A rental firm hires out cleaning machines to factories and warehouses by the week. Its customers want a driverless floor scrubber-dryer that washes and dries aisles during working hours and takes loose litter in the same pass, also along racks and walls.

Hired machines are kicked, run into pallets, put away dirty and handled by people with ten minutes' training. Emptying, rinsing and changing worn cleaning parts must need no tools. A snag must not break anything, and one person must be able to push a dead machine aside. It must stop before it reaches a person, and meet IEC 63327.

It works indoors at 5 to 40 °C, on wet floors with detergent. It backs into the firm's docks. These have, on the centre line, two charge bars 24 mm apart with their middle 387 mm above the floor, and a water spout at 310 mm; a gutter lies under the machine's rear third. Away from a dock it is filled and emptied by hand. Its screen comes from the firm's stock, with a VESA 75 mount.

The maker builds cleaning machines. It has machining, sheet-metal, welding, finishing and assembly shops, and regular suppliers of castings, forgings, extrusions, rubber, springs, electronics and plastics formed in every usual way.

| Target | Value |
|---|---|
| Volume | 300 a year |
| Cleaning rate at full speed | 1,400 m²/h or more |
| Work on one charge | 4 h |
| Supply, mean draw at work | 24 V, 625 W |
| Clean water | 20 litres or more |
| Litter held | 1 litre or more |
| Mass, empty | 160 kg at most |
| Doorway to pass | 800 mm clear |
| Length, height | 950, 1,200 mm at most |
| Turning round | in a 1.5 m aisle |
| Ramps, travelling with full tanks | 6 % |
| Weight on the push bar, near its middle | 700 N |

---

**What the floor and the hirer ask**

I budget 140 kg empty and 42 litres of water, so 182 kg. Travelling up 6 % takes 182 × 9.81 × (0.06 + 0.02 for rolling) = 143 N. Scrubbing on the level takes about 140 N: 36 N rolling, 74 N from the brush and 30 N from the drying blades. The other hard cases are a person's weight on the push bar, a snagged blade, and kicks at the skirt.

**Decisions**

1. **Scrub 460 mm wide at 1 m/s.** That gives 0.46 × 3,600 = 1,656 m²/h. A faster, narrower machine would need a longer stopping distance among people.

2. **A roller, not discs.** One 460 mm disc doesn't fit into the 395 mm between the drive axle and the castor's contact. Two small discs fit, but they fling litter aside and need a separate sweeper. A 110 mm roller at 600 rpm has a tip speed of 3.5 m/s, enough to lift litter 0.6 m (v²/2g), and still 0.4 m when worn to 90 mm. A curved shroud turns the litter over the roller into a 1.5 litre trough behind. Two 200 mm side brushes reach 335 mm from the centre line and sweep inward.

3. **The brush floats on a spring.** A rigidly set deck would lose the floor in hollows. Four 100 mm links keep the deck level, and a 500 N self-locking actuator presses it down through a 3.4 N/mm spring. The deck's weight of about 130 N and 16 mm of spring give 185 N on the floor. It is 145 N in a 12 mm hollow and 260 N on a 22 mm hump. At 0.4 friction the hump needs 260 × 0.4 × 0.055 = 5.7 N·m. The 400 W motor gives 5.8 N·m, and 11.5 for a moment if friction is higher, through a 3:1 gearhead and an 18:30 toothed belt. Two sealed 6001 bearings carry each end of the roller.

4. **Two hub motors and a castor.** The machine turns about its own axle, in a circle of about 1.2 m. A steered drive wheel would turn as tightly but adds a steering motor. The motors' 10 N·m each on 165 mm tyres give 20 / 0.0825 = 242 N, against 143 N. Most of each tread runs outside the scrubbed strip. A lever behind each wheel releases its brake without power.

5. **Trailing blades that let go.** Two curved blades, 670 mm across, swing 12° each way on a post. At full swing the inner end still lies 300 mm out, past the roller's 230 mm. Two hand knobs hold the squeegee in open slots, so a snag pulls it off. Lifting needs about (36 N × 170 mm + 2 × 83 N × 34 mm) / 111 mm = 106 N on a rope, plus the hose's stiffness; the actuator gives 200 N. The 10 kPa blower exceeds the 7.1 kPa of a full water column up to the standpipe's mouth at 725 mm.

6. **Water above, battery below.** Tanks beside the battery would make the machine too long, so they stand on a shelf over it: 24 litres clean, 18 dirty. The blower puts up to 900 N on the recovery tank's roof, so two hollow stays prop it against the floor.

7. **Lithium iron phosphate, 100 Ah.** 25.6 V × 100 Ah = 2,560 Wh, or 4.1 h at 625 W. Lead-acid at 35 Wh/kg would weigh 73 kg instead of 23 and break the mass limit.

8. **A steel frame inside a loose skin.** A tank that doubles as the body would save parts, but one pallet corner would then write off the tank. Here a 5 mm S355 chassis carries four 25 mm posts and three bolted plates, and fourteen ABS covers take the scratches. Stainless bars back the side skirts' feet and bear on rubber bumpers, so kicks go to the chassis.

9. **One door for daily work.** The upper rear cover draws its four pegs out of rubber sockets and bares the tank lid, clean-out cap, filler, strainer, isolator and drain hose. Both side skirts pull off: the left for the debris box and roller, the right for its splash strip, and both for the deck's rubber flap. Hex screws would need a key, so flat thumb screws hold the blades and the splash strips, and wing screws the flap.

10. **Push bar on welded seats.** Each post carries 350 N × 130 mm = 45.5 N·m into an 8 mm seat 51 mm wide: 84 MPa, or 167 MPa if one side takes everything. Across its 11 mm bolt hole that is 107 or 213, under S355's yield of 355 MPa.

11. **Stopping for people.** With 0.1 s delay and 1.67 m/s² braking, 1 m/s stops in 0.4 m, inside the scanner's 0.6 m field. A pressure-sensing edge backs it up in front. In reverse the machine creeps at 0.06 m/s, with its push limited to 8 N·m / 0.0825 m = 97 N.

12. **Two trunks for the small leads below the tanks.** A front and a rear distribution box gather those of the valves, pump, side brushes and sonars. Cables rise beside the tanks through grommets, and those to the deck can bend as it moves. The suction hose has a 38 mm bore, the hoses that take clean water to the brush 8 mm.

**Making, at 300 a year**

- Frame plates and brackets: laser-cut S355 or S235, bent where needed, powder coated. Tabs bent from the plates carry most of the covers.
- Brush deck, side-brush brackets, blade straps and squeegee arm: stainless 304, because they live in detergent.
- Covers: thermoformed ABS, trimmed and mostly painted. Fourteen large injection moulds are hard to justify for 300 sets. The shapes need soft radii and an even 3 mm wall.
- Tanks: rotomoulded HDPE, hollow in one piece, with spin-welded fittings.
- Push bar: two A356 sand castings with milled post ends.
- Camera pods, port, screen tray, basket and belt cover: injection moulded, with draft.
- Door pegs and suction cap: printed PA12, since each follows an awkward shape.
- Shafts, housings and pins: turned 303. Bushes and plunger: turned acetal, which runs without grease.
- Bought: motors, actuators, brushes, castor, battery, blower, pump, valves, scanner, cameras, drives, computer and screen.

**Assembly and service**

1. Weld posts and brackets to the chassis; fit hangers, squeegee swing, wheels and castor under it.
2. Build the deck on a bench, hang it on its links, and add the side brushes' motors.
3. Fit the chassis units and the end skirts, then the tank shelf, tanks, electronics shelf and head plate.
4. Fit the rear panel and side shells; slide the battery in from the rear and strap it down.
5. Close the covers and fit the push bar.
6. Fit last what the hirer removes: debris box, side skirts, tank lid, door, side brushes and squeegee.

For a battery change, the lower cover, strap and suction hose come off and the pack draws out to the rear.

**Check against the brief**

The model that follows doesn't yet have the scanner's short field at a creep, the second scanner, the larger battery and the clean tank's drain hose called for below, and can't be released without them.

| Target | Verdict |
|---|---|
| 1,400 m²/h | Met: 1,656, without overlap or turns |
| 4 h; 24 V, 625 W | Missed when sweeping with full suction: 4.1 h at 625 W when new, no reserve for ageing, so it needs a larger battery, whose room and mass have to be worked out. Sweeping at 600 rpm, roller and wheels need about 400 W at their shafts and the blower up to 250 W, so 625 W holds only if roller and blower often run slower. So the roller is set to turn at 600 rpm only where litter lies and to scrub more slowly elsewhere, and the blower to slow to no less than 7.1 kPa, until the mean draw is 625 W; finding litter, pick-up and drying are to be tested. With wheel, roller and blower motors at their rating, these alone draw 51 A: under 2 h |
| 20 litres clean | Met: 24 |
| 1 litre litter | Met: 1.5 |
| 160 kg | To be weighed: 140 estimated |
| 800 mm doorway | Met: 672, about 690 with the blades at full swing |
| Length, height | Met: 817, about 860 with the squeegee raised and at full swing; 1,036 |
| 1.5 m aisle | Met: about 1.2 m |
| 6 % ramp | Motors suffice; grip when wet to be tested |
| 700 N on the bar | To be tested: the dowel joining its halves sees 118 MPa if the posts can't twist, 300 if they can, which an unhardened pin may not stand, so it is a hardened one, ISO 8734 |
| Dock, VESA 75 | Met in their sizes: contacts 24 mm apart about 387 mm, inlet at 310, drain 213 mm from the rear end, within the rear third's 272, and screen holes 75 mm apart; docking itself to be tested |
| No tools | Met for brushes, blades, splash strips, litter box and dirty tank. To be tried for the deck's rubber flap, whose wing screws have to be reached from the sides with both skirts off |
| Snags, pushing by hand | To be tested: in a snag the suction hose has to slip off as well |
| Stop before a person | At speed to be tested, above all down a wet ramp: the 0.4 m is for a level floor. Down 6 % it takes 0.1 + 1 / (2 × (1.67 − 0.59)) = 0.56 m, too near the field's 0.6, so it descends at 0.5 m/s and stops in 0.05 + 0.25 / (2 × 1.08) = 0.17 m, inside that speed's 0.3 m field. Missed at a creep: close to walls the scanner is muted and it stops on touch; over the last 300 mm to the dock only the push limit protects. At a creep the scanner must keep a short field, and a second one must watch the rear up to the dock; its place (the battery comes out there), fields, cost and the strip left unwashed at walls have to be worked out |
| IEC 63327, 5 to 40 °C | To be tested |
| Kicks, pallets, detergent, putting away dirty, ten minutes' training | To be tested, the last with people new to the machine |
| 300 a year | Processes suit it; not costed |

There are three more weaknesses. The dirty tank can fill before 24 clean litres are used; its level probe therefore shuts off the water before the float stops the suction. The clean tank has no drain of its own, so what is left in it has to be pumped out through the brush's water bar, and emptying it by hand is missed. It must get a hand drain hose like the dirty tank's, whose way past the battery to the door has still to be found. And the outer 105 mm each side is swept and dried but not scrubbed, so washing along racks and walls is missed. The side brushes lean, which would hold their outermost tips about 4 mm above the floor, so they sit 6 mm lower, 4 for that gap and 2 for wear; their motors are to be tested with the added drag. Will the buyer accept the unwashed strip along walls, or pay for a wider deck?

design.py (build123d, millimetres) builds the pieces and their assembly, and ends with product, the parts list, where each made piece names the folder of its shop programs. Part 1 of 5:

FILE: design.py
"""Autonomous floor scrubber-dryer. +y is the way of travel; the origin is on the floor under the drive axle."""

import functools
import math
from bisect import bisect
from itertools import accumulate

from build123d import *


# ================================================================ sizes of the skin

# Rings from the foot up: rear z, rear y, front z, front y, half width, fullness of the corners
BODY = (
    (170, -160, 170, 547, 286, 3.1), (300, -167, 300, 536, 283, 3.1), (420, -168, 420, 524, 279, 3.0),
    (540, -164, 540, 508, 273, 2.9), (660, -142, 660, 488, 266, 2.8), (812, -108, 812, 452, 254, 2.6),
    (918, -70, 918, 418, 240, 2.5), (958, -52, 958, 402, 232, 2.5), (981, -28, 990, 380, 224, 2.5),
    (992, 2, 1010, 350, 212, 2.5), (998, 32, 1025, 306, 192, 2.6), (1003, 56, 1032, 262, 166, 2.7),
    (1006, 72, 1032, 234, 140, 2.8),
)
SKIRT = (
    (20, -184, 20, 564, 304, 3.7), (130, -181, 130, 561, 301, 3.7), (165, -179, 165, 559, 299, 3.6),
    (182, -171, 182, 552, 293, 3.5), (190, -158, 190, 542, 284, 3.4), (192, -145, 192, 530, 274, 3.3),
)
CORNER, WIDEST, REAR_BOW, FRONT_BOW = 0.28, 0.6, 0.12, 0.36  # the plan, in parts of its length
WALL, SEAM, BOND = 3, 1.5, 0.2  # covers, the gap between two of them, a line of adhesive
COVER_HOLE = 5  # for M4, with room for the covers to grow in the warm
EDGE_R = 8  # the inside corners of the trim lines are rounded for the router

# Seams in the side view: y, z and the radius of each turn
HOOD_EDGE = ((-150, 940, 0), (270, 811, 400), (385, 746, 200), (560, 554, 0))
BAND_TOP = ((-150, 895, 0), (135, 672, 220), (182, 520, 200), (174, 420, 0))
BAND_FOOT = ((-160, 864, 0), (85, 625, 250), (160, 448, 0))
COVER_SEAM = ((-200, 585, 0), (30, 437, 200), (176, 417, 0))
HOOD_SEAM = ((150, 1045, 0), (300, 770, 0))
FOOT_Z, SKIRT_FOOT_Z, SKIRT_TOP_Z = 205, 55, SKIRT[-1][0]
REAR_SEAM_Y, FRONT_SEAM_Y, SKIRT_SEAMS_Y = 75, 345, (0, 385)
ARCH_Y, ARCH_Z = -80, 122  # the skirt is cut away over the squeegee
SKIRT_OPENING = (510, 630, 135, 192)  # width, length, corner radius, middle y
SKIRT_LIP_X = 271  # the side skirts' top edge, which the deck's belt cover rises past
SLOT_Y, SLOT_Z = 410, 214  # the lidar looks out under the front shell
LID = (396, 340, 120, 184)  # width, length, corner radius, middle y
BAND_LAP, BAND_TIP_Z = 12, 422
DOOR_RISE, DOOR_OUT, GRIP_AT, GRIP_D = 35, 450, (108, 620), 22  # upper cover and band draw off together, by a finger hole in each flank

RIDGE_DROP, RIDGE_RAMP, RIDGE_DEPTH = 24, 40, 9  # the lower cover falls back under its top edge
RECESS = (280, 78, 293, -143)  # width, height, middle z, y of its floor
SCOOP_FOOT, SCOOP_DEEPEST, SCOOP_BROW, SCOOP_DEPTH, SCOOP_HALF = 680, 826, 872, 30, (82, 102)

# Openings: width, height, corner radius, middle z
REAR_WINDOW, DOCK_WINDOW, PORT, FRONT_WINDOW = (122, 42, 20, 885), (58, 26, 4, 661), (92, 56, 5, 387), (66, 24, 10, 913)
BROW_WINDOW = (150, 22, 8, 848)
SCREEN, SCREEN_Y = (224, 136, 6), 156
SONAR_D, REAR_SONAR, FRONT_SONAR = 22, (100, 423), (125, 480)  # x, z
POST_X, POST_Z, POST_HOLE = 186, 947, 42
VENTS, VENT_PITCH, VENT_Z = 21, 11, 833
KEY_AT, SWITCH_HOLE, INLET_HOLE = (110, 760), 22, 12.5  # y, z on the right side
STOP_BUTTON_Y, STOP_BUTTON_D = 328, 40  # the emergency stop stands on the lid, ahead of the screen
BUTTON_Z, BUTTON_D = 985, 16  # the start button
LIGHT_Z, LIGHT_H, LIGHT_T = 157, 18, 5
EDGE_H, EDGE_T = 25, 15  # hollow pressure-sensing edge at the foot of the front skirt; it gives 11 mm
SKIRT_PAD = (62, 75)  # x, z of the two buffers that back it
SPLASH_Y, SPLASH_L, SPLASH_PITCH, SPLASH_SCREW_Z, SPLASH_T = 195, 190, 150, 66, 4  # rubber strips beside the deck
SIDE_SKIRT_YS, SIDE_SKIRT_Z = (74, 335), 138  # where the side skirts are fixed, clear of the debris box and the roller
RAIL, BUMPER = (330, 20, 6), (16, 3)  # a flat bar backs each side skirt's foot, and bears on two rubber bumpers

SIDES = (-1, 1)
CLEAR = {3: 3.4, 4: 4.5, 5: 5.5, 6: 6.6, 8: 9, 10: 11}  # clearance holes
UP = (Align.CENTER, Align.CENTER, Align.MIN)


# ================================================================ the skin

@functools.cache
def ring_sizes(rows, run):
    """The sizes of the ring at run along the profile (its height, below the shoulder), on curves that never overshoot the rows."""
    steps = [max(abs(v - u) for u, v in zip(a, b)) for a, b in zip(rows, rows[1:])]
    runs = list(accumulate(steps, initial=rows[0][0]))
    rates = [[(v - u) / h for u, v in zip(a, b)] for a, b, h in zip(rows, rows[1:], steps)]
    slopes = [rates[0], *([2 * p * q / (p + q) if p * q > 0 else 0 for p, q in zip(a, b)] for a, b in zip(rates, rates[1:])), rates[-1]]
    k = min(max(bisect(runs, run) - 1, 0), len(steps) - 1)
    t, h = (run - runs[k]) / steps[k], steps[k]
    return [(1 + 2 * t) * (1 - t) ** 2 * a + t * (1 - t) ** 2 * h * p + t * t * (3 - 2 * t) * b + t * t * (t - 1) * h * q
            for a, b, p, q in zip(rows[k], rows[k + 1], slopes[k], slopes[k + 1])]


def top_run(rows):
    return rows[0][0] + sum(max(abs(v - u) for u, v in zip(a, b)) for a, b in zip(rows, rows[1:]))


def ease(t):
    return (1 - math.cos(math.pi * min(max(t, 0), 1))) / 2


def ridge(x, y, z):
    """How far the lower cover's field lies ahead of the skin."""
    (y0, z0, _), (y1, z1, _) = COVER_SEAM[:2]
    below = z0 + (y - y0) * (z1 - z0) / (y1 - y0) - z
    return RIDGE_DEPTH * ease((below - RIDGE_DROP) / RIDGE_RAMP) * ease((60 - y) / 120) * (1 - 0.6 * ease((330 - z) / 130))


def scoop(x, y, z):
    """The hollow under the oblique camera's brow."""
    up = (z - SCOOP_FOOT) / (SCOOP_DEEPEST - SCOOP_FOOT)
    half = SCOOP_HALF[0] + (SCOOP_HALF[1] - SCOOP_HALF[0]) * up
    return -SCOOP_DEPTH * ease(up) * ease((SCOOP_BROW - z) / (SCOOP_BROW - SCOOP_DEEPEST)) * ease((half + 26 - abs(x)) / 44) * (y > 300)


def skin_point(rows, run, turn, dent):
    """turn: 0 in the middle of the rear, 0.5 on the right, 1 in front."""
    z0, y0, z1, y1, half, n = ring_sizes(rows, run)
    turn = (turn + 1) % 2 - 1
    t = abs(turn)
    if 1 / 3 < t < 2 / 3:
        across, along = 1, CORNER + (1 - 2 * CORNER) * (3 * t - 1)
    else:
        s, c = math.sin(min(t, 1 - t) * 1.5 * math.pi), abs(math.cos(min(t, 1 - t) * 1.5 * math.pi))
        r = (s ** n + c ** n) ** (-1 / n)
        across, along = r * s, CORNER * (1 - r * c) if t < 0.5 else 1 - CORNER * (1 - r * c)
    across *= 1 - (REAR_BOW if along < WIDEST else FRONT_BOW) * (along - WIDEST) ** 2
    x, y, z = math.copysign(half * across, turn), y0 + (y1 - y0) * along, z0 + (z1 - z0) * along
    return Vector(x, y + (dent(x, y, z) if dent else 0), z)


@functools.cache
def skin_place(rows, run, turn, dent):
    """A point of the skin and its outward normal."""
    p = skin_point(rows, run, turn, dent)
    return p, (skin_point(rows, run, turn + 1e-4, dent) - p).cross(skin_point(rows, run + 0.05, turn, dent) - p).normalized()


@functools.cache
def skin(rows, first, last, depth=0.0, dent=None, start=1):
    """The solid inside the skin, depth under its surface, lofted through rings from run first to run last."""
    last = min(last, top_run(rows))
    count = round((last - first) / (11 if dent else 16 if last == top_run(rows) and rows is BODY else 9 if rows is SKIRT else 45))
    fine = {ridge: lambda k: 8 <= k < 40, scoop: lambda k: 20 <= k < 28}.get(dent, lambda k: False)
    turns = [(k + j / n) / 24 for k in range(48) for n in [(2 if dent is ridge else 4) if fine(k) else 1] for j in range(n)]
    rings = []
    for k in range(count + 1):
        run = first + (last - first) * k / count
        points = [p - n * depth for p, n in (skin_place(rows, run, start + t, dent) for t in turns)]
        if k in (0, count):  # the end rings are flat
            z0, y0, z1, y1, *_ = ring_sizes(rows, run)
            normal = Vector(0, z0 - z1, y1 - y0).normalized()
            level = normal.dot(Vector(0, y0, z0)) - (depth if run >= top_run(rows) - 1e-6 else 0)
            points = [p - normal * (normal.dot(p) - level) for p in points]
        rings.append(Wire([Edge.make_spline(points, periodic=True, parameters=[*turns, 2])]))
    return Solid.make_loft(rings)


def recessed(body, depth):
    """The body less the long recess of the lower cover."""
    width, height, z, floor = RECESS
    with BuildPart() as pocket:
        for out, grow in ((0, -11), (28, 8)):
            with BuildSketch(Plane.XZ.offset(out - floor - depth)):
                with Locations((0, z)):
                    SlotOverall(width + 2 * grow + 1.06 * depth, height + 2 * grow + 1.06 * depth)
        loft()
        fillet(pocket.faces().sort_by(Axis.Y)[-1].edges(), 8 + depth)
    cut = (body - pocket.part).solid()
    rim = max(cut.faces(), key=lambda f: f.area).inner_wires()[0]
    return cut.fillet(8 - depth, rim.edges())


@functools.cache
def body_of(zone, depth=0.0):
    """The solids that the covers are cut from."""
    if zone == "lower":
        return recessed(skin(BODY, 175, 600, depth, ridge), depth)
    return {"middle": lambda: skin(BODY, 170, 950, depth), "front": lambda: skin(BODY, 170, 830, depth, None, 0),
            "hood": lambda: skin(BODY, 750, math.inf, depth), "mask": lambda: skin(BODY, 560, math.inf, depth, scoop, 0),
            "rear skirt": lambda: skin(SKIRT, 20, math.inf, depth), "front skirt": lambda: skin(SKIRT, 20, math.inf, depth, None, 0)}[zone]()


@functools.cache
def on_skin(zone, x, y, z):
    """The plane that touches the outside at a place. Of x, y and z, one is "+" or "-": the side it is sought from."""
    way = Vector(*((1 if v == "+" else -1) if isinstance(v, str) else 0 for v in (x, y, z)))
    start = Vector(*(0 if isinstance(v, str) else v for v in (x, y, z)))
    point, normal = max(body_of(zone).find_intersection_points(Axis(start, way)), key=lambda hit: hit[0].dot(way))
    normal *= math.copysign(1, normal.dot(way))
    return Plane(point, x_dir=Vector(0, 0, 1).cross(normal) if abs(way.Z) < 1 else Vector(0, 1, 0).cross(normal), z_dir=normal)


def side(s):
    return "+" if s > 0 else "-"


def region(*corners):
    """A face in the side view through corners (y, z) or (y, z, radius)."""
    with BuildSketch() as s:
        Polygon(*(c[:2] for c in corners), align=None)
        for c in corners:
            if len(c) > 2 and c[2]:
                fillet(s.vertices().sort_by_distance(c[:2])[0], c[2])
    face = s.sketch.face()
    return face if face.normal_at().Z > 0 else -face


def beside(line, gap):
    """A seam line moved to its left by gap."""
    ways = [(Vector(b[:2]) - Vector(a[:2])).normalized() for a, b in zip(line, line[1:])]
    moved = []
    for (y, z, r), a, b in zip(line, [ways[0], *ways], [*ways, ways[-1]]):
        mitre = (a + b) / (1 + a.dot(b))
        moved.append((y - mitre.Y * gap, z + mitre.X * gap, r and r - gap * math.copysign(1, a.cross(b).Z)))
    return moved


def box_region(y0, y1, z0, z1):
    return region((y0, z0), (y1, z0), (y1, z1), (y0, z1))


def above_hood_edge(gap):
    return region(*beside(HOOD_EDGE, gap), (600, 1100), (-200, 1100))


def behind_hood_seam(gap):
    return region(*beside(HOOD_SEAM, gap), (300, 600), (-200, 600), (-200, 1100), (150, 1100))


def under(line, gap, floor=150):
    moved = beside(line, gap)
    return region(*moved, (moved[-1][0], floor), (-250, floor), (-250, moved[0][1]))


def cover(zone, outline, x0=-400, x1=400, depth=0.0):
    """The wall of a zone inside an outline drawn in the side view."""
    return (body_of(zone, depth) & Solid.extrude(Plane.YZ.offset(x0) * outline.face(), (x1 - x0, 0, 0))) - body_of(zone, depth + WALL)


def opening(plane, width, height, radius, reach=25):
    with BuildSketch(plane) as s:
        RectangleRounded(width, height, radius)
    extrude(s.sketch, reach, both=True, mode=Mode.SUBTRACT)


def drill_through(planes, d, reach=8):
    with Locations(*planes):
        Cylinder(d / 2, 2 * reach, mode=Mode.SUBTRACT)


def both_sides(zone, *places):
    return [(zone, side(s), y, z) for y, z in places for s in SIDES]


# Where the covers are screwed on: the plate that carries each screw, and its place on the skin
COVER_SCREWS = {
    "Lower cover": {"Tank shelf": [("lower", x, "-", z) for x, z in ((-190, 531), (-20, 545), (190, 531))] + both_sides("lower", (5, 440)),
                    "Chassis": both_sides("lower", (34, 235))},
    "Rear panel": {"Head plate": [("middle", s * 101, "-", 900) for s in SIDES] + both_sides("middle", (52, 865))},
    "Side shell": {"Chassis": both_sides("middle", (150, 235), (302, 235)), "Tank shelf": both_sides("middle", (260, 440)),
                   "Top shelf": both_sides("middle", (190, 760))},
    "Front shell": {"Chassis": both_sides("front", (368, 235)), "Tank shelf": both_sides("front", (375, 510))},
    "Hood": {"Head plate": both_sides("hood", (135, 890), (200, 872))},
    "Mask": {"Top shelf": both_sides("mask", (364, 838)), "Head plate": both_sides("mask", (262, 892))},
}
SKIRT_STUDS = [("rear skirt", side(s), y, SIDE_SKIRT_Z) for s in SIDES for y in SIDE_SKIRT_YS]  # the side skirts pull off by hand, for the debris box, the roller, the flap and the splash strips
INLET_AT = ("lower", 0, "-", 310)  # the water inlet lies in the recess, below the charge contacts
CAMERA_SCREWS = [("middle", s * 73, "-", REAR_WINDOW[3]) for s in SIDES]
SKIRT_SCREWS = {"Rear skirt": [(s * x, y) for s in SIDES for x, y in ((95, -134), (250, -45))],  # under the body's foot
                "Front skirt": [(s * x, y) for s in SIDES for x, y in ((105, 517), (237, 455))]}
WINDOWS = {"rear": ("middle", "-", REAR_WINDOW), "dock": ("middle", "-", DOCK_WINDOW), "port": ("lower", "-", PORT),
           "front": ("mask", "+", FRONT_WINDOW), "brow": ("mask", "+", BROW_WINDOW)}


def screw_planes(name, s=0):
    return [p for spots in COVER_SCREWS[name].values() for p in (on_skin(*spot) for spot in spots) if p.origin.X * s >= 0]


def lid_outline(gap):
    with BuildSketch(Plane.XY.offset(960)) as s:
        with Locations((0, LID[3])):
            RectangleRounded(LID[0] + 2 * gap, LID[1] + 2 * gap, LID[2] + gap)
    return s.sketch


def screen_plane():
    return on_skin("hood", 0, SCREEN_Y, "+")


def window_plane(name):
    zone, way, size = WINDOWS[name]
    return on_skin(zone, 0, way, size[3])


def window(name):
    opening(window_plane(name), *WINDOWS[name][2][:3], 12)


def sonar_planes(zone):
    (x, z), way = (REAR_SONAR, "-") if zone == "lower" else (FRONT_SONAR, "+")
    return [on_skin(zone, s * x, way, z) for s in SIDES]


def button_plane():
    return on_skin("mask", 0, "+", BUTTON_Z)


def splash_planes(s):
    return [on_skin("rear skirt", side(s), SPLASH_Y + k * SPLASH_PITCH / 2, SPLASH_SCREW_Z) for k in SIDES]


def lead_planes():
    """Where the leads of the light strip and of the safety edge pass through the front skirt."""
    return [on_skin("front skirt", -120, "+", z) for z in (LIGHT_Z, SKIRT_FOOT_Z + EDGE_H / 2)]


def skirt_pads():
    return [on_skin("front skirt", s * SKIRT_PAD[0], "+", SKIRT_PAD[1]).offset(-WALL - 0.5) for s in SIDES]


def key_plane():
    return on_skin("middle", "+", *KEY_AT)


def stop_plane():
    return on_skin("hood", 0, STOP_BUTTON_Y, "+")


def stud_planes(s=0):
    return [p for p in (on_skin(*spot) for spot in SKIRT_STUDS) if p.origin.X * s >= 0]


def grip_planes():
    return [on_skin("middle", side(s), *GRIP_AT).offset(-WALL - BOND) for s in SIDES]


# ================================================================ covers: ABS, thermoformed and trimmed

def make_lower_cover():
    with BuildPart() as p:
        add(cover("lower", under(COVER_SEAM, -SEAM / 2) & box_region(-250, REAR_SEAM_Y, FOOT_Z, 700)))
        window("port")
        drill_through(sonar_planes("lower"), SONAR_D)
        drill_through(screw_planes("Lower cover"), COVER_HOLE)
        drill_through([on_skin(*INLET_AT)], INLET_HOLE)
    return p.part


def make_upper_cover():
    with BuildPart() as p:
        add(cover("middle", under(BAND_FOOT, 0) - under(COVER_SEAM, SEAM / 2)))
        window("dock")
    return p.part


def make_band():
    """Lies one wall deeper than its neighbours, and is bonded behind the upper cover's edge. Its slots air the electronics and the blower's motor."""
    with BuildPart() as p:
        add(cover("middle", (under(BAND_TOP, -SEAM / 2) - under(BAND_FOOT, -BAND_LAP)) & box_region(-250, 300, BAND_TIP_Z, 950), depth=WALL + BOND))
        with BuildSketch(Plane.XZ.offset(40)):
            with Locations((0, VENT_Z)), GridLocations(VENT_PITCH, 0, VENTS, 1):
                SlotOverall(16, 4, rotation=90)
        extrude(amount=100, mode=Mode.SUBTRACT)
        drill_through(grip_planes(), GRIP_D)
    return p.part


def make_rear_panel():
    with BuildPart() as p:
        add(cover("middle", box_region(-140, REAR_SEAM_Y, 600, 930) - under(BAND_TOP, 0) - above_hood_edge(-SEAM / 2)))
        window("rear")
        drill_through(screw_planes("Rear panel"), COVER_HOLE)
        drill_through([on_skin(*spot) for spot in CAMERA_SCREWS], COVER_HOLE)
    return p.part


def side_shell(s):
    (y0, z0, _), (y1, z1, _) = beside(COVER_SEAM, -SEAM / 2)[1:]
    rear_covers = region(*BAND_TOP[:-1], (y1 - 2, z1, EDGE_R), (y0, z0), (-250, z0))
    outline = box_region(REAR_SEAM_Y + SEAM, FRONT_SEAM_Y, FOOT_Z, 900) - rear_covers - above_hood_edge(-SEAM / 2)
    with BuildPart() as p:
        add(cover("middle", outline, *sorted((s * 150, s * 400))))
        drill_through(screw_planes("Side shell", s), COVER_HOLE)
        if s > 0:
            drill_through([key_plane()], SWITCH_HOLE)
    return p.part


def make_left_shell():
    return side_shell(-1)


def make_right_shell():
    return side_shell(1)


def make_front_shell():
    slot = region((SLOT_Y, SLOT_Z, EDGE_R), (600, SLOT_Z), (600, 150), (SLOT_Y - 60, 150))
    with BuildPart() as p:
        add(cover("front", box_region(FRONT_SEAM_Y + SEAM, 590, FOOT_Z, 800) - above_hood_edge(-SEAM / 2) - slot))
        drill_through(sonar_planes("front"), SONAR_D)
        drill_through(screw_planes("Front shell"), COVER_HOLE)
    return p.part


def make_hood():
    with BuildPart() as p:
        add(cover("hood", above_hood_edge(SEAM / 2) & behind_hood_seam(-SEAM / 2)))
        extrude(lid_outline(SEAM), 100, mode=Mode.SUBTRACT)
        drill_through([Plane((s * POST_X, 0, POST_Z), z_dir=(0, -1, 0)) for s in SIDES], POST_HOLE, 60)
        drill_through(screw_planes("Hood"), COVER_HOLE)
    return p.part


def make_mask():
    with BuildPart() as p:
        add(cover("mask", above_hood_edge(SEAM / 2) - behind_hood_seam(SEAM / 2)))
        extrude(lid_outline(SEAM), 100, mode=Mode.SUBTRACT)
        window("front")
        window("brow")
        drill_through([button_plane()], BUTTON_D)
        drill_through(screw_planes("Mask"), COVER_HOLE)
    return p.part


def make_lid():
    with BuildPart() as p:
        extrude(lid_outline(0), 100)
        add(body_of("hood"), mode=Mode.INTERSECT)
        add(body_of("hood", WALL), mode=Mode.SUBTRACT)
        opening(screen_plane(), *SCREEN)
        drill_through([stop_plane()], SWITCH_HOLE)
    return p.part


def skirt(zone, outline, screws=(), x0=-400, x1=400):
    with BuildPart() as p:
        add(cover(zone, outline, x0, x1))
        with BuildSketch(Plane.XY.offset(SKIRT_TOP_Z)):
            with Locations((0, SKIRT_OPENING[3])):
                RectangleRounded(*SKIRT_OPENING[:3])
        extrude(amount=10, both=True, mode=Mode.SUBTRACT)
        drill_through(screws, COVER_HOLE)
    return p.part


def skirt_screw_planes(name):
    return [Plane((x, y, SKIRT_TOP_Z)) for x, y in SKIRT_SCREWS[name]]


def make_rear_skirt():
    arch = region((ARCH_Y, ARCH_Z, EDGE_R), (ARCH_Y + 4, 30), (-250, 30), (-250, ARCH_Z))
    return skirt("rear skirt", box_region(-240, SKIRT_SEAMS_Y[0], SKIRT_FOOT_Z, 250) - arch, skirt_screw_planes("Rear skirt"))


def make_front_skirt():
    return skirt("front skirt", box_region(SKIRT_SEAMS_Y[1], 600, SKIRT_FOOT_Z, 250), [*skirt_screw_planes("Front skirt"), *lead_planes()])


def side_skirt_holes(s):
    return stud_planes(s) + splash_planes(s)


def side_skirt(s):
    outline = box_region(SKIRT_SEAMS_Y[0] + SEAM, SKIRT_SEAMS_Y[1] - SEAM, SKIRT_FOOT_Z, 250)
    return skirt("rear skirt", outline, side_skirt_holes(s), *sorted((s * SKIRT_LIP_X, s * 400)))


def make_left_skirt():
    return side_skirt(-1)


def make_right_skirt():
    return side_skirt(1)


# ================================================================ shop habits and standard parts

X, Y, Z = Vector(1, 0, 0), Vector(0, 1, 0), Vector(0, 0, 1)
HERE = [Location()]
DRAFT, MOULD_WALL, SQUEEZE = 1, 2.5, 0.6
HEADS = {"ISO4762": {3: (5.5, 3), 4: (7, 4), 5: (8.5, 5), 6: (10, 6), 8: (13, 8), 10: (16, 10)},  # across, high
         "ISO7380": {3: (5.7, 1.65), 4: (7.6, 2.2), 5: (9.5, 2.75), 6: (10.5, 3.3), 8: (14, 4.4)}}
NUTS = {"ISO10511 M4": (4, 7, 5), "ISO7040 M5": (5, 8, 6.2), "ISO7040 M6": (6, 10, 7), "ISO7040 M8": (8, 13, 9.2),  # thread, flats, high
        "ISO4035 M6": (6, 10, 3), "ISO4035 M8": (8, 13, 4), "ISO4035 M16x1.5": (16, 24, 8), "DIN1587 M8": (8, 13, 6.4)}
HUB_WASHER, HEX_HEAD = (17, 30, 3), (13, 5.3)  # M16; M8
E_CLIPS = {5: (11, 0.7), 9: (18.5, 1.1)}  # by the groove: outside, thickness
STANDOFF_D = {3: 4.2, 4: 7.1}
BEARING = (12, 17.1, 28, 8)  # 6001: bore, over the inner ring, outside, width
HOSE_D, HOSE_BORE, SUCTION_D, SUCTION_BORE, DRAIN_D, DRAIN_BORE, EXHAUST_D, EXHAUST_BORE = 12, 8, 44, 38, 31, 25, 38, 32
FILL_D, FILL_BORE = 38, 32


def place(x, y, z, way=Z, across=None):
    """Where a copy or a hole stands, with its own z axis along way."""
    return Location(Plane((x, y, z), x_dir=across, z_dir=way))


def grid(dx, dy, z=0):
    return [Pos(i * dx / 2, j * dy / 2, z) for i in SIDES for j in SIDES]


def ring_of(count, radius, z=0, start=0):
    return [Rot(Z=start + 360 * k / count) * Pos(radius, 0, z) for k in range(count)]


def each(outer, inner):
    return [a * b for a in outer for b in inner]


def xyz(v):
    return [round(c, 4) + 0.0 for c in v]


def shifted(places, z):
    return [a * Pos(Z=z) for a in places]


def flipped(places, z=0):
    return [a * Pos(Z=z) * Rot(X=180) for a in places]


def on_skin_at(planes, z=0):
    return [Location(plane.offset(z)) for plane in planes]


def turned_about(y):
    """The left-hand copy, turned half round, and the right-hand one."""
    return [Pos(0, y, 0) * Rot(Z=180), Pos(0, y, 0)]


def rod(d, z0, z1, at=HERE, mode=Mode.ADD):
    with Locations(*(a * Pos(Z=z0) for a in at)):
        Cylinder(d / 2, z1 - z0, align=UP, mode=mode)


def bore(d, z0, z1, at=HERE):
    rod(d, z0, z1, at, Mode.SUBTRACT)


def block(xs, ys, zs, radius=0, at=HERE, mode=Mode.ADD):
    """A box between limits, with rounded upright edges."""
    for a in at:
        with BuildSketch(Plane(a * Pos(sum(xs) / 2, sum(ys) / 2, zs[0]))) as s:
            RectangleRounded(xs[1] - xs[0], ys[1] - ys[0], radius) if radius else Rectangle(xs[1] - xs[0], ys[1] - ys[0])
        extrude(s.sketch, zs[1] - zs[0], mode=mode)


def pocket(xs, ys, zs, radius=0, at=HERE):
    block(xs, ys, zs, radius, at, Mode.SUBTRACT)


def drafted(width, height, radius, top, bottom, mode=Mode.ADD):
    """A rounded block that narrows from top to bottom, as it leaves a mould."""
    with BuildSketch(Plane.XY.offset(top)) as s:
        RectangleRounded(width, height, radius)
    return extrude(s.sketch, bottom - top, taper=DRAFT, mode=mode)


def both(half):
    return -half, half


def slab(plane, thickness, *corners, mode=Mode.ADD):
    """An outline of corners (u, v) or (u, v, radius), extruded from a plane."""
    extrude(plane * region(*corners), thickness, plane.z_dir, mode=mode)


def symmetric(*half):
    return [*half, *((-c[0], *c[1:]) for c in reversed(half))]


def lathe(*profile, at=HERE, mode=Mode.ADD):
    """A body of revolution about z from corners (diameter, z) or (diameter, z, radius)."""
    for a in at:
        revolve(a * (Plane.XZ * region(*((c[0] / 2, *c[1:]) for c in profile))), Axis(a), mode=mode)


def hexagon(flats, z0, z1, mode=Mode.ADD):
    with BuildSketch(Plane.XY.offset(z0)) as s:
        RegularPolygon(flats / 2, 6, major_radius=False)
    extrude(s.sketch, z1 - z0, mode=mode)


def d_bore(d, flat, z0, z1):
    """A hole for a shaft with one flat, which faces +x."""
    with BuildSketch(Plane.XY.offset(z0)) as s:
        Circle(d / 2)
        with Locations((d - flat, 0)):
            Rectangle(d, d, mode=Mode.SUBTRACT)
    extrude(s.sketch, z1 - z0, mode=Mode.SUBTRACT)


def folded(plane, t, width, *corners, radius=None):
    """A strip of sheet along the corners of its middle line, width wide about the plane. The inside radius is t, unless one is given."""
    radius = radius or t
    points = [Vector(c) for c in corners]
    ways = [(b - a).normalized() for a, b in zip(points, points[1:])]
    faces = {s: [] for s in SIDES}
    for point, a, b in zip(points, [ways[0], *ways], [*ways, ways[-1]]):
        mitre, turn = Z.cross(a + b) / (1 + a.dot(b)), a.cross(b).Z
        for s in SIDES:
            faces[s].append((*tuple(point + mitre * s * t / 2)[:2], 0 if a is b else radius if turn * s > 0 else radius + t))
    slab(plane.offset(-width / 2), width, *faces[-1], *reversed(faces[1]))


def nipple(at, d=HOSE_BORE, length=20):
    """A hose barb for a hose of bore d."""
    lathe((d * 0.7, 0), (d, 0), (d, length - 5), (d + 0.8, length - 5), (d - 0.6, length), (d * 0.7, length), at=[at])


@functools.cache
def make_screw(name):
    kind, size = name.split(" M")
    d, length = map(int, size.split("x"))
    across, high = HEADS[kind][d]
    crown = [(across, high - 0.4), (across - 0.8, high)] if kind == "ISO4762" else [(across, 0.15 * high), (0.85 * across, 0.6 * high), (0.55 * across, high)]
    with BuildPart() as p:
        lathe((0, -length), (0.8 * d, -length), (d, 0.1 * d - length), (d, 0), (across, 0), *crown, (0, high))
        hexagon(d * (0.75 if kind == "ISO4762" else 0.6), high * 0.45, high, Mode.SUBTRACT)
    return p.part


def make_set_screw():
    with BuildPart() as p:
        lathe((0, -8), (3.8, -8), (5, -7.4), (5, 0), (0, 0))
        hexagon(2.5, -3, 0, Mode.SUBTRACT)
    return p.part


def make_nut(name):
    d, flats, high = NUTS[name]
    with BuildPart() as p:
        hexagon(flats, 0, high)
        if name.startswith("DIN1587"):
            lathe((0, high), (12.3, high), (12.3, 16, 6), (0, 16))
        bore(d, 0, max(high, 11.5))
    return p.part


def make_sleeve(inside, outside, length, z0=0):
    """Washers, standoffs, tubes, and the room that a coil spring takes."""
    with BuildPart() as p:
        rod(outside, z0, z0 + length)
        bore(inside, z0, z0 + length)
    return p.part


def make_standoff(d, length):
    # Self-clinching, without the head and groove that lock it in its plate
    return make_sleeve(d, STANDOFF_D[d], length)


def make_inner_ring():
    inside, over, _, width = BEARING
    with BuildPart() as p:
        lathe((inside, 0), (over, 0), (over, 3), (over - 1.2, 3), (over - 1.2, width - 3), (over, width - 3), (over, width), (inside, width))
    return p.part


def make_outer_ring():
    # With its seals, and its balls as one ridge
    _, over, outside, width = BEARING
    with BuildPart() as p:
        lathe((outside, 0), (over + 0.6, 0), (over + 0.6, 3.02), (over - 1.16, 3.02), (over - 1.16, width - 3.02), (over + 0.6, width - 3.02), (over + 0.6, width), (outside, width))
    return p.part


def make_e_clip(groove):
    outside, t = E_CLIPS[groove]
    with BuildPart() as p:
        rod(outside, 0, t)
        bore(groove, 0, t)
        slab(Plane.XY, t, (0, -0.4 * groove), (outside, -0.5 * groove), (outside, 0.5 * groove), (0, 0.4 * groove), mode=Mode.SUBTRACT)
    return p.part


def make_grommet(hole, t):
    """Open rubber grommet for a hole in a plate that lies from z = 0 to t."""
    with BuildPart() as p:
        lip = hole + min(3, hole / 8)
        lathe((hole - 4, -2), (lip, -2), (lip, 0), (hole, 0), (hole, t), (hole + 3, t), (hole + 3, t + 2), (hole - 4, t + 2))
    return p.part


# ================================================================ sizes of the inside

# Frame
PLATE_T, PLATE_R, CLIP_T = 5, 7.5, 4  # S355 plate and the radius inside its bends
LEVELS = {"Chassis": (171, PLATE_T), "Tank shelf": (469, PLATE_T), "Top shelf": (799, PLATE_T), "Head plate": (923, PLATE_T)}  # underside, thickness
CHASSIS_Z, TANK_SHELF_Z, TOP_SHELF_Z, HEAD_PLATE_Z = (z for z, _ in LEVELS.values())
FLOOR_Z, TANK_Z, BOARDS_Z, HEAD_Z = (z + t for z, t in LEVELS.values())
POST, POST_WALL, POST_TOP, FRAME_X, FRAME_YS = 25, 3, 914, 185, (92, 305)  # square tube; its inner face and its middle
SHELF_BOLT_Z = {"Tank shelf": (426, 444), "Top shelf": (828, 846), "Head plate": (882, 900)}
SHELF_PLAY, POST_PLAY, LEDGE_PIN = 0.5, 0.3, (5, 30)  # between a shelf's flange and its post, which springs in as it is bolted; round a post in the chassis; the pins that the tank shelf lands on
CLIP_BOLT_Z, TAB_W, TAB_END, SKIRT_TAB_W = 778, 20, 11, 30
POST_BOLT_HOLE, HEAD_WAY, CLIP_SLOT = 6.5, 10, 8  # a bolt's hole in a post, and the one that lets its head in; how far a tank clip can be set
# Each post of the handle is bolted on a seat, which is welded on the head plate's edge and backed by a rib
SEAT_Y, SEAT_T, SEAT_XS, SEAT_ZS, HANDLE_BOLT_Z, RIB_X, RIB_END = 18, 8, (152, 203), (919, 957), 939, 158, 318
# Rubber-capped bolts carry the lid's rim: the right-hand ones by their length; the cap's dome, and how far the bolt's head begins under its middle
LID_POSTS, POST_CAP_R, POST_SINK = {70: ((55, 36), (143, 64)), 90: ((175, 168), (143, 304), (42, 328))}, 10, 4
WAYS = {"Chassis": (34, [(-180, -60), (180, -60), (-150, 362), (166, 412), (-166, 412)]),  # cable holes: diameter, places
        "Tank shelf": (48, [(-215, 195), (215, 195)]), "Head plate": (48, [(0, 160)])}
CATCH_HOLE, CATCH_TAB_W, STUD_STAND = 14, 26, 13  # rubber sockets in tabs take the ball studs of the door and of the side skirts
DOOR_WAY = Vector(0, -math.cos(math.radians(DOOR_RISE)), math.sin(math.radians(DOOR_RISE)))
DOOR_CATCHES = {"Top shelf": (150, -66, 779), "Tank shelf": (252, 122, 447)}  # the right-hand ones

# Traction
WHEEL_D, WHEEL_W, HUB_X, HUB_SHAFT, HUB_FLATS, FORK_T = 165, 60, 210, 16, 13, 8
AXLE_Z = WHEEL_D / 2
RELEASE_REST = 24  # the brake levers rest so many degrees above level, clear of the lifted squeegee's wing knobs
CASTOR_Y, CASTOR_H, CASTOR_D, CASTOR_TRAIL, CASTOR_HOLES = 430, 128, 100, 35, (80, 60)

# Brush deck, lowered
ROLLER_Y, ROLLER_D, ROLLER_L, ROLLER_HEX = 226, 110, 460, 19
ROLLER_Z = ROLLER_D / 2
DECK_X, DECK_YS, DECK_NOSE, DECK_TOP, DECK_T, CHEEK_T, END_T = 234, (90, 298), 310, 119, 3, 5, 4
DECK_R = 4  # inside the bends of 3 mm stainless
DRIVE_X = DECK_X + CHEEK_T  # the inner face of the two bearing plates
FLAP_T, FLAP_ZS, FLAP_SCREW_Z, FRINGE = 1.5, (5, 68), 60, (16, 2, 46)  # the flap's slits: pitch, width, top
SHROUD_T, SHROUD_R, SHROUD_LIP = 1.5, 59.5, 36  # inside radius; its lip lies so many degrees under the roller's axis
BOX_YS, BOX_ZS, BOX_T = (96, 160), (20, 74), 1.5  # 1.5 litres
BELT_PITCH, BELT_L, BELT_W, TEETH, MOTOR_LEAD = 5, 335, 15, (18, 30), 18  # HTD 5M; how far the motor stands ahead of the roller
PULLEY_D = [n * BELT_PITCH / math.pi for n in TEETH]
BELT_FREE = BELT_L - math.pi * sum(PULLEY_D) / 2
BELT_CENTRES = (BELT_FREE + math.sqrt(BELT_FREE ** 2 - 2 * (PULLEY_D[1] - PULLEY_D[0]) ** 2)) / 4
MOTOR_Y, MOTOR_Z = ROLLER_Y + MOTOR_LEAD, ROLLER_Z + math.sqrt(BELT_CENTRES ** 2 - MOTOR_LEAD ** 2)
MOTOR_D, MOTOR_L, MOTOR_PILOT, MOTOR_SHAFT, PULLEY_AT, MOTOR_SLIDE = 60, 160, 32, 10, 7, 4
HOUSING_D, HOUSING_L, SPIGOT_D = 48, 22, 28
LINK_X, LUG_Y, LUG_ZS, LINK_RUN, LIFT = 100, 318, (70, 115), 98, 40  # the lugs' outer face and pivots; the links rise by half the lift
SINK, FLOAT, PRESS = 12, 22, 10  # the deck floats down and up on its spring; the actuator goes on to press harder and to follow the roller's wear
HANGER_Y, LINK_L = LUG_Y + LINK_RUN, math.hypot(LINK_RUN, LIFT / 2)
PIVOT_D, PIVOT_L, BUSH_D, BUSH_FLANGE, SIDE_PLAY = 8, 8, 12, 1.5, 0.25
PIVOT_THREAD, PIVOT_TAPPED = 11, 14  # the M6 end of an ISO 7379 shoulder screw, and its blind hole in the swing block
LIFT_Y, CLEVIS_H, PIN_D, EYE_W = 245, 20, 6, 20
# 3.4 N/mm: the deck's 130 N and 55 N of the spring make the brush load; it is 145 N in a hollow, 260 N on a hump, and 220 N when pressed
DECK_SPRING = {"wire": 2.5, "outer": 28, "active_coils": 6, "free_length": 70, "fitted_length": 54}
GUIDE_D, GUIDE_WALL, GUIDE_L, GUIDE_SLOT, PLUNGER_ZS = 35, 2.5, 102, 6.4, (-18, 10)  # the tube that holds it; the plunger about its pin
LOW_PIN_Z, HIGH_PIN_Z = DECK_TOP + DECK_SPRING["fitted_length"] - PLUNGER_ZS[0], TANK_SHELF_Z - CLEVIS_H
DRIP_X, DRIP_Z, DRIP_BAR, DRIP_END = -150, 94, 12, 225

# Side brushes
BRUSH_AT, BRUSH_D, BRUSH_TILT, BRUSH_AIM, BRUSH_SEAT, BRUSH_T = (235, 418), 200, 5, 35, 40, 4  # the seat is low enough to press the outermost tips on the floor too

# Squeegee: each blade's inner face is an arc (middle y, radius)
REAR_ARC, FRONT_ARC, BAR_X, BAR_ZS, BLADE_X, BLADE_T, BLADE_H, STRAP_T = (535, 742), (839, 1014), 300, (20, 50), 335, 3, 48, 1.5
STRAP_Z, STRAP_H, LATCH_X, PORT_Y, PORT_SLOT = 35, 24, -230, -191, (70, 18)
THROAT_WALL, THROAT_TOE = 2.5, 4.5  # the suction cap's throat leans forward, so its front wall rises from a wider foot
SUPPORT_X, SUPPORT_Y, SUPPORT_D, KNOB_Y, OUTRIGGER_T, KNOB_L = 160, -222, 32, -143, 8, 15
BAR_BREAK = 0.3  # the bar's edges are broken, which is not drawn
ARM_Z, ARM_X = BAR_ZS[1] + OUTRIGGER_T, 190
TILT_Y, TILT_Z, TILT, DIP = 8, 100, 11, 4  # it is lifted by TILT, and follows a hollow in the floor by DIP
SWING, HORN_Y = 12, -84  # the arm meets a wheel bracket's rear edge before the blade can reach the wheel
BLOCK, BLOCK_FRONT, BLOCK_ZS, SWING_D, SWING_BUSH_D = 60, 22, (86, 169), 20, 24
SPRING_X, SPRING_Y, SPRING_Z, SPRING_SEAT, BUFFER_X, BUFFER_Z, BUFFER_L = 18, -26, 150, 6, 22, 124, 20
SPRING = {"wire": 1.8, "outer": 16, "active_coils": 6, "free_length": 38, "fitted_length": BLOCK_ZS[0] + SPRING_SEAT - ARM_Z - PLATE_T}
STOP_Y = BLOCK_FRONT - SPRING_SEAT + SPRING["fitted_length"]
ROPE_AT, SUCTION_AT, SUCTION_WAY = (-126, -103), (0, -76), 60
END_CLAMP_X, END_CLAMP_W, END_CLAMP_REACH, END_CLAMP_IN = 288, 22, 68, 19  # over each end of the rear strap; its wing screw lies so far along the bar and inward

# Tanks: rear y, front y; their sumps stand in holes of the shelf
TANK_X, TANK_H, TANK_WALL, SUMP_D, SUMP_H = 182, 275, 5, 70, 12
TANK_TOP = TANK_Z + TANK_H
RECOVERY_YS, CLEAN_YS = (-100, 148), (154, 444)  # 18 litres up to the float's shut-off, 24 litres under the overflow
STANDPIPE_AT, DRAIN_SUMP, FILL_SUMP, FEED_SUMP, OVERFLOW_AT = (-45, -8), (-125, -45), (-75, 250), (125, 370), (-82, 335)
HATCH_D, TANK_LID_D, TANK_LID_T, STANDPIPE_TOP, OVERFLOW_TOP, INSERT = 110, 154, 6, 725, 732, (8, 14)
STAYS, STAY_DS = ((-10, 88), (95, -35)), (40, 30)  # hollow cones tie the recovery tank's roof to its floor against the vacuum: places; across at the ends and the waist
SIDE_HOSE_AT, EXHAUST_AT = (205, 45), (179, -6)  # the exhaust runs down the right of the tanks and out under the chassis; the hand drain hose stands up their left
HOSE_BAY_R = 22  # both pass the tank shelf in open bays, so the drain hose swings out and lies lower than the sump
FOAM_T, FOAM_SET = 6, 4  # the lid's gasket of closed-cell EPDM, free and squeezed
BLOWER_AT, LEVEL_AT, PROBE_L = (105, 55), {"recovery": (145, -5), "clean": (130, 195)}, 260
FLUTE_X, FLUTE_R, FLUTE_DEPTH = 70, 40, 7
# An arm goes in through the recovery tank's rear wall, behind the door: the hole, the clear way, and the flange of its ring
CLEAN_OUT_HOLE, CLEAN_OUT_D, CLEAN_OUT_RIM, RING_T, RING_L, SEAL_T, SEAL_SET = 150, 140, 170, 3, 14, 2, 1.6
# The clean tank is filled by hand behind the door, through a hose that runs over the recovery tank: the neck's knee, its tilt, and the elbow on the tank
FILLER_KNEE, FILLER_TILT, FILLER_AT = (57, -46, 775), 40, (57, 205)

# The battery is unplugged at its rear face, lifted over the tray's lip and drawn out to the rear.
# Once the lower cover is off, with its leads and fill hose, only the suction hose crosses that way, and it pulls off its pipe
BATTERY, BATTERY_AT, BATTERY_PLAY, TRAY_T, TRAY_LIP, TRAY_EARS, TRAY_EAR_W = (260, 185, 240), (25, 110), 3, 2, 16, 140, 30
STRAP_X, STRAP_W, STRAP_YS, STRAP_BOLT_Y, PAD, PAD_Y = 50, 90, (-26, 8, 100), -14, 40, 76  # the strap reaches down from the tank shelf onto the battery
PAD_T, PAD_SET = 6, 4.2  # foam under the strap, free and squeezed

# The maker's power and input board
BOARD, BOARD_AT, BOARD_HOLES, BOARD_STAND = (160, 100, 1.6), (90, 185), (150, 90), 12
BOARD_PLUGS = {"supply": (-60, 40), "return": (-45, 40), "key": (-25, 40), "stop": (0, 40), "front": (45, 40),
               "computer": (-55, -40), "bus": (-35, -40), "recovery level": (-15, -40), "clean level": (5, -40), "rear": (45, -40)}
PLUG_PEG_D, PLUG_PEG_PITCH, PLUG_PEG_Y = 3, 12.34, -2.3  # the supply plug's two pegs: Molex Mega-Fit 76829


# ================================================================ where the screws go

SHELF_BOLTS = {name: [place(s * (FRAME_X + POST_WALL), y, z, s * X) for s in SIDES for y in FRAME_YS for z in zs] for name, zs in SHELF_BOLT_Z.items()}
POSTS = [Pos(s * (FRAME_X + POST / 2), y, CHASSIS_Z) * Rot(Z=90 - 90 * s) for s in SIDES for y in FRAME_YS]
LEDGE = place(POST / 2, 0, min(SHELF_BOLT_Z["Tank shelf"]) - TAB_END - LEDGE_PIN[0] / 2 - CHASSIS_Z, -X)
CLIPS = [Pos(s * FRAME_X, y, TANK_TOP) * Rot(Z=90 - 90 * s) for s in SIDES for y in FRAME_YS]
CLIP_BOLTS = each(CLIPS, [place(POST_WALL, 0, CLIP_BOLT_Z - TANK_TOP, X)])
HANDLE_BOLTS = [place(s * POST_X, SEAT_Y + SEAT_T, HANDLE_BOLT_Z, Y) for s in SIDES]
SKIRT_POSTS = [Pos(x, y, CHASSIS_Z) for spots in SKIRT_SCREWS.values() for x, y in spots]


HUBS = [place(s * HUB_X, 0, AXLE_Z, s * X, Z) for s in SIDES]
BRAKE_LEVERS = [hub * Rot(Z=90 - s * (90 + RELEASE_REST)) for hub, s in zip(HUBS, SIDES)]

HANGER_FOOT = [place(LINK_X + 26, s * 17, CHASSIS_Z - PLATE_T, -Z) for s in SIDES]
HANGER_BOLTS = each(turned_about(HANGER_Y), HANGER_FOOT)
CASTOR = Pos(0, CASTOR_Y, CASTOR_H)
CASTOR_BOLTS = [a * Rot(X=180) for a in each([CASTOR], grid(*CASTOR_HOLES, -4))]
BRUSH_BRACKETS = [Pos(s * BRUSH_AT[0], BRUSH_AT[1]) * Rot(Z=-s * BRUSH_AIM) for s in SIDES]
BRUSH_AXIS = Pos(Z=BRUSH_D / 2 * math.sin(math.radians(BRUSH_TILT))) * Rot(X=-BRUSH_TILT)
BRUSH_FOOT = [place(s * 13, -60, CHASSIS_Z - BRUSH_T, -Z) for s in SIDES]
BRUSH_MOTOR_SCREWS = [BRUSH_AXIS * a * Rot(X=180) for a in ring_of(4, 17.5, BRUSH_SEAT - BRUSH_T, 45)]
BRUSH_BOLTS = each(BRUSH_BRACKETS, BRUSH_FOOT)
TRAY = Pos(*BATTERY_AT, FLOOR_Z)
TRAY_HOLES = grid(BATTERY[0] + 24, TRAY_EARS, TRAY_T)
TRAY_BOLTS = each([TRAY], TRAY_HOLES)
STRAP_BOLTS = [place(STRAP_X + s * 30, STRAP_BOLT_Y, TANK_SHELF_Z - CLIP_T, -Z) for s in SIDES]
FILLER_SCREWS = [Pos(FILLER_KNEE[0] + s * 10, -23, BOARDS_Z) for s in SIDES]
HIGH_CLEVIS, LOW_PIN, SPRING_FOOT = place(0, LIFT_Y, TANK_SHELF_Z, -Z, X), Pos(0, LIFT_Y, LOW_PIN_Z), Pos(0, LIFT_Y, DECK_TOP)

# Bought units that stand on a plate, or hang under the tank shelf: the plate, x, y, turn, and the spacing of two or four M4 screws through their feet
FOOT_T = 4
UNITS = {
    "Contactor": ("Chassis", -195, 245, 90, (62, 0)), "Fuse holder": ("Chassis", -130, 245, 90, (70, 0)),
    "Pump": ("Chassis", 25, 385, 0, (60, 62)), "Dosing valve": ("Chassis", -5, 317, 0, (0, 44)),
    "Fill valve": ("Chassis", -218, -20, 90, (0, 44)), "Drain valve": ("Chassis", -135, -25, 180, (76, 0)),
    "Isolator": ("Tank shelf", -214, -20, 90, (60, 0)), "Strainer": ("Tank shelf", 214, -20, 90, (60, 0)),
    "Front sensor box": ("Tank shelf", 0, 400, 0, (106, 0)), "Rear sensor box": ("Chassis", -158, 135, 90, (96, 0)),
    "Lidar": ("Chassis", 0, 440, 0, (84, 0)), "Squeegee actuator": ("Chassis", *ROPE_AT, 180, (36, 46)),
    "Computer": ("Top shelf", -90, 150, 0, (164, 50)), "Servo drive": ("Top shelf", -80, 290, 0, (164, 70)),
    "Branch fuse": ("Top shelf", 26, 305, 90, (70, 0)), "Roller driver": ("Top shelf", 78, 305, 90, (104, 0)), "Safety relay": ("Top shelf", 138, 305, 90, (104, 0)),
    "Speaker": ("Head plate", -98, 280, 0, (76, 0)),
}
BEHIND_DOOR, PANEL_HOLE = ("Isolator", "Strainer"), 42  # their handle and cap stand up through the shelf, beside the recovery tank


def row(count, pitch, y, z):
    return [Pos(pitch * (k - (count - 1) / 2), y, z) for k in range(count)]


# Their sockets, terminals and barbs; a lead or hose leaves along z
SOCKETS = {
    "Contactor": [*row(2, 30, 0, 76), place(0, 32, 19, Y)], "Fuse holder": row(3, 20, 0, 36),
    "Pump": [Pos(-45, -15, 78), Pos(-45, 15, 78), place(70, 0, 34, X)], "Strainer": row(2, 22, 0, 44), "Isolator": row(2, 26, 0, 44),
    "Dosing valve": [*row(2, 60, 0, 48), Pos(Z=74)], "Fill valve": [*row(2, 60, 0, 48), Pos(Z=74)], "Drain valve": [Pos(Z=95), Pos(0, -50, 72), Pos(Z=50) * Rot(Z=-45) * Rot(Y=50) * Pos(Z=70), place(0, 0, -30, -Z)],
    "Front sensor box": [*row(5, 20, -10, 38), *row(5, 20, 10, 38)], "Rear sensor box": [*row(4, 20, -10, 38), *row(4, 20, 10, 38)],
    "Lidar": [*row(2, 30, 36, 112), Pos(0, 16, 112)], "Squeegee actuator": [Pos(35, 0, 126)],
    "Computer": row(9, 15, -45, 64), "Servo drive": [*row(10, 14.5, -40, 46), Pos(69, -22, 46)], "Branch fuse": row(4, 14, 0, 36), "Roller driver": row(4, 20, 25, 42),
    "Safety relay": [*row(6, 14, -10, 64), *row(5, 14, 10, 64)], "Speaker": [place(0, -40, 17, -Y)],
}
BLOWER = Pos(*BLOWER_AT, BOARDS_Z + 15)
BLOWER_FEET = ring_of(3, 68, 0, 30)
DRAIN_PLUG = Pos(-SIDE_HOSE_AT[0], SIDE_HOSE_AT[1], TOP_SHELF_Z)
BOARD_POSTS = each([Pos(*BOARD_AT, TOP_SHELF_Z)], grid(*BOARD_HOLES))
STAND_T, STAND_W, STAND_YS = 4, 110, (103, 213)  # the screen stand and its legs
STAND_SCREWS = [place(i * 42, y + j * 16, HEAD_PLATE_Z, -Z) for i in SIDES for y, j in zip(STAND_YS, SIDES)]


def unit_place(name):
    plate, x, y, turn, _ = UNITS[name]
    return (Pos(x, y, TANK_SHELF_Z) * Rot(X=180) if plate == "Tank shelf" else Pos(x, y, sum(LEVELS[plate]))) * Rot(Z=turn)


def unit_holes(name):
    dx, dy = UNITS[name][4]
    return grid(dx, dy, FOOT_T) if dx and dy else [Pos(s * dx / 2, s * dy / 2, FOOT_T) for s in SIDES]


def units_on(plate):
    return [name for name, unit in UNITS.items() if unit[0] == plate]


def unit_screws(names):
    return [unit_place(name) * hole for name in names for hole in unit_holes(name)]


# ================================================================ frame: steel, laser cut and bent, powder coated

def cover_tabs(plate):
    """For each cover screw that a plate carries: its plane on the skin and the length of its standoff."""
    tabs = []
    for name, plates in COVER_SCREWS.items():
        for spot in plates.get(plate, []):
            long = plate == "Chassis" or (name == "Lower cover" and spot[2] == "-")
            tabs.append((on_skin(*spot), 25 if long else 12))
    return tabs


def standoff_place(plane, length):
    return Location(plane.offset(-WALL - length - 0.05))


def catches(plate):
    """The rubber sockets that a plate carries. z = 0 is the middle of the tab, and the stud comes from +z."""
    if plate == "Chassis":
        return on_skin_at(stud_planes(), -WALL - STUD_STAND - PLATE_T / 2)
    return [place(s * x, y, z, DOOR_WAY, X) for name, (x, y, z) in DOOR_CATCHES.items() if name == plate for s in SIDES]


def bend_tabs(plate, tabs, root):
    """Tabs between reliefs, each (point on the middle of the sheet, normal, width, how far it runs on past the point). root: how far they reach back into the plate."""
    z, t = LEVELS[plate]
    strips = []
    for point, normal, width, end in tabs:
        out = Vector(normal.X, normal.Y).normalized()
        rise = Vector(-normal.Z, normal.dot(out)) * math.copysign(1, point.Z - z)
        corner = Vector(0, point.Z) - rise * ((point.Z - z - t / 2) / rise.Y)
        start = corner.X - (PLATE_R + t / 2) * math.tan(math.acos(rise.X) / 2)
        section = Plane((point.X, point.Y, 0), x_dir=out, z_dir=out.cross(Z))
        strips.append((section, width, (start - root, corner.Y), corner, Vector(0, point.Z) + rise * end))
        pocket((start - t, start + 140), both(width / 2 + t), (z, z + t), t / 2, [place(point.X, point.Y, 0, Z, out)])
    for section, width, *corners in strips:
        folded(section, t, width, *corners, radius=PLATE_R)


def add_tabs(plate, flanges=()):
    """A tab lies parallel to the cover behind each screw and stud. Those behind the side skirts run on down to the skirts' rails."""
    t = LEVELS[plate][1]
    tabs = [(plane.origin - plane.z_dir * (WALL + length + 0.05 - t / 2), plane.z_dir, TAB_W) for plane, length in cover_tabs(plate)]
    tabs += [(at.position, Plane(at).z_dir, CATCH_TAB_W) for at in catches(plate)]
    tabs = [(point, normal, *((SKIRT_TAB_W, SIDE_SKIRT_Z - SPLASH_SCREW_Z + TAB_END) if point.Z < CHASSIS_Z else (width, TAB_END))) for point, normal, width in tabs]
    bend_tabs(plate, tabs, 60 if plate == "Top shelf" else 45)
    bend_tabs(plate, [(*flange, TAB_END) for flange in flanges], 2 * t)
    if catches(plate):
        bore(CATCH_HOLE, *both(t / 2 + 1), catches(plate))
    bore(STANDOFF_D[4], -1, t + 1, [standoff_place(*tab) for tab in cover_tabs(plate)])


def post_flanges(plate):
    z, t = LEVELS[plate]
    far = max(SHELF_BOLT_Z[plate], key=lambda bolt: abs(bolt - z))
    return [(Vector(s * (FRAME_X - SHELF_PLAY - t / 2), y, far), s * X, POST) for s in SIDES for y in FRAME_YS]


def shelf_holes(plate):
    z, t = LEVELS[plate]
    if plate in SHELF_BOLTS:
        bore(5, -POST_WALL - SHELF_PLAY - t, 0, SHELF_BOLTS[plate])
    if plate in WAYS:
        bore(WAYS[plate][0], 0, t, grommet_places(plate))
    if units_on(plate):
        bore(4, -FOOT_T - t, 0, unit_screws(units_on(plate)))


def grommet_places(plate):
    return [Pos(x, y, LEVELS[plate][0]) for x, y in WAYS[plate][1]]


def skirt_buffers():
    return on_skin_at(skirt_pads(), -BUFFER_L)


def rail_bumpers():
    return [Location(plane) * place(0, SPLASH_SCREW_Z - SIDE_SKIRT_Z, -WALL - STUD_STAND, -Z) for plane in stud_planes()]


def make_bumper():
    d, high = BUMPER
    with BuildPart() as p:
        lathe((0, 0), (d, 0), (d - 2.6, -high), (0, -high))
    return p.part


def make_chassis():
    through = (CHASSIS_Z, FLOOR_Z)
    with BuildPart() as p:
        slab(Plane.XY.offset(CHASSIS_Z), PLATE_T, *symmetric((125, -146, 20), (263, -70, 10), (263, -22, 5), (243, -10, 5), (243, 410, 5), (251, 440, 5), (251, 470, 10), (135, 529, 20)))
        pocket((MOTOR_Y - 170, 300), (MOTOR_Y - 41, MOTOR_Y + 41), through, 8)  # the roller motor rises through here
        add_tabs("Chassis", [(pad.offset(-BUFFER_L - PLATE_T / 2).origin, pad.z_dir, 40) for pad in skirt_pads()])
        bore(5, -PLATE_T - 1, 1, skirt_buffers())
        shelf_holes("Chassis")
        bore(64, *through, [Pos(0, LIFT_Y)])
        pocket(both((POST + POST_PLAY) / 2), both((POST + POST_PLAY) / 2), (0, PLATE_T), POST_WALL + 1, POSTS)
        bore(SUCTION_WAY, *through, [Pos(SUCTION_AT), Pos(OVERFLOW_AT)])
        bore(EXHAUST_D + 2, *through, [Pos(EXHAUST_AT)])
        bore(20, *through, [Pos(ROPE_AT)])
        bore(DRAIN_BORE + 5, *through, [Pos(UNITS["Drain valve"][1:3])])
        bore(CLEAR[8], *through)  # the swing post's bolt
        bore(CLEAR[6], -2 * PLATE_T, 0, HANGER_BOLTS)
        bore(5, -2 * PLATE_T, 0, BRUSH_BOLTS + TRAY_BOLTS)
        bore(STANDOFF_D[4], 0, PLATE_T, SKIRT_POSTS)
    return p.part


POST_HOLES = [place(0, 0, z - CHASSIS_Z, X) for z in sorted([CLIP_BOLT_Z, *(z for zs in SHELF_BOLT_Z.values() for z in zs)])]


def make_post():
    """It stands in a window of the chassis, and drains there. The bolts' heads lie inside it and clamp its inner wall alone, through holes with room for the weld's pull."""
    with BuildPart() as p:
        block(both(POST / 2), both(POST / 2), (0, POST_TOP - CHASSIS_Z), POST_WALL + 1)
        pocket(both(POST / 2 - POST_WALL), both(POST / 2 - POST_WALL), (0, POST_TOP - CHASSIS_Z), 1)
        bore(POST_BOLT_HOLE, -POST, 0, POST_HOLES)
        bore(LEDGE_PIN[0], 0, POST, [LEDGE])
        bore(HEAD_WAY, 0, POST, POST_HOLES)
    return p.part


def make_ledge_pin():
    # Without its slit
    d, length = LEDGE_PIN
    return make_sleeve(d - 2, d + 0.05, length)


def make_tank_shelf():
    through = (TANK_SHELF_Z, TANK_Z)
    bay, relief = SIDE_HOSE_AT[0] - HOSE_BAY_R, FRAME_YS[0] - POST / 2 - PLATE_T  # each hose bay runs into the relief at the rear post
    with BuildPart() as p:
        slab(Plane.XY.offset(TANK_SHELF_Z), PLATE_T, *symmetric((140, -112, 30), (243, -58, 20), (243, -10), (243, 20), (bay, 20, HOSE_BAY_R), (bay, relief, 5), (bay - 10, relief), (214, FRAME_YS[0]), (214, 152, 5), (265, 152), (265, 225, 10), (214, 240, 5), (214, 380, 30), (150, 432, 30)))
        add_tabs("Tank shelf", post_flanges("Tank shelf"))
        shelf_holes("Tank shelf")
        bore(SUMP_D + 5, *through, [Pos(spot) for spot in RECOVERY[1] + CLEAN[1]])
        bore(CLEAR[8], *through, [Pos(0, LIFT_Y)])
        bore(PANEL_HOLE, *through, [Pos(UNITS[name][1:3]) for name in BEHIND_DOOR])
        bore(5, -CLIP_T - PLATE_T, 0, STRAP_BOLTS)
    return p.part


def make_top_shelf():
    z, t = LEVELS["Top shelf"]
    x, y = STANDPIPE_AT
    with BuildPart() as p:
        slab(Plane.XY.offset(z), t, *symmetric((180, -34, 30), (180, 372, 20)))
        block((-SIDE_HOSE_AT[0] - 14, -150), (SIDE_HOSE_AT[1] - 14, SIDE_HOSE_AT[1] + 14), (z, z + t), 10)
        bore(CLEAR[5], 0, t, [DRAIN_PLUG])
        pocket((x - 80, x + 80), (-200, y + 82), (z, z + t), 50)  # room to lift the tank lid and the basket
        add_tabs("Top shelf", post_flanges("Top shelf"))
        shelf_holes("Top shelf")
        bore(56, z, z + t, [Pos(BLOWER_AT)])
        bore(CLEAR[5], -20, 0, each([BLOWER], BLOWER_FEET))
        bore(STANDOFF_D[3], 0, t, BOARD_POSTS)
        bore(CLEAR[4], -t, 0, FILLER_SCREWS)
    return p.part


def lid_posts(*lengths):
    """The middle of each cap's dome, which presses half a millimetre into the lid."""
    planes = [on_skin("hood", s * x, y, "+") for length in lengths or LID_POSTS for x, y in LID_POSTS[length] for s in SIDES]
    return [Pos(plane.offset(0.5 - WALL - POST_CAP_R).origin) for plane in planes]


def lid_post_holes():
    return [Pos(at.position.X, at.position.Y, HEAD_PLATE_Z) for at in lid_posts()]
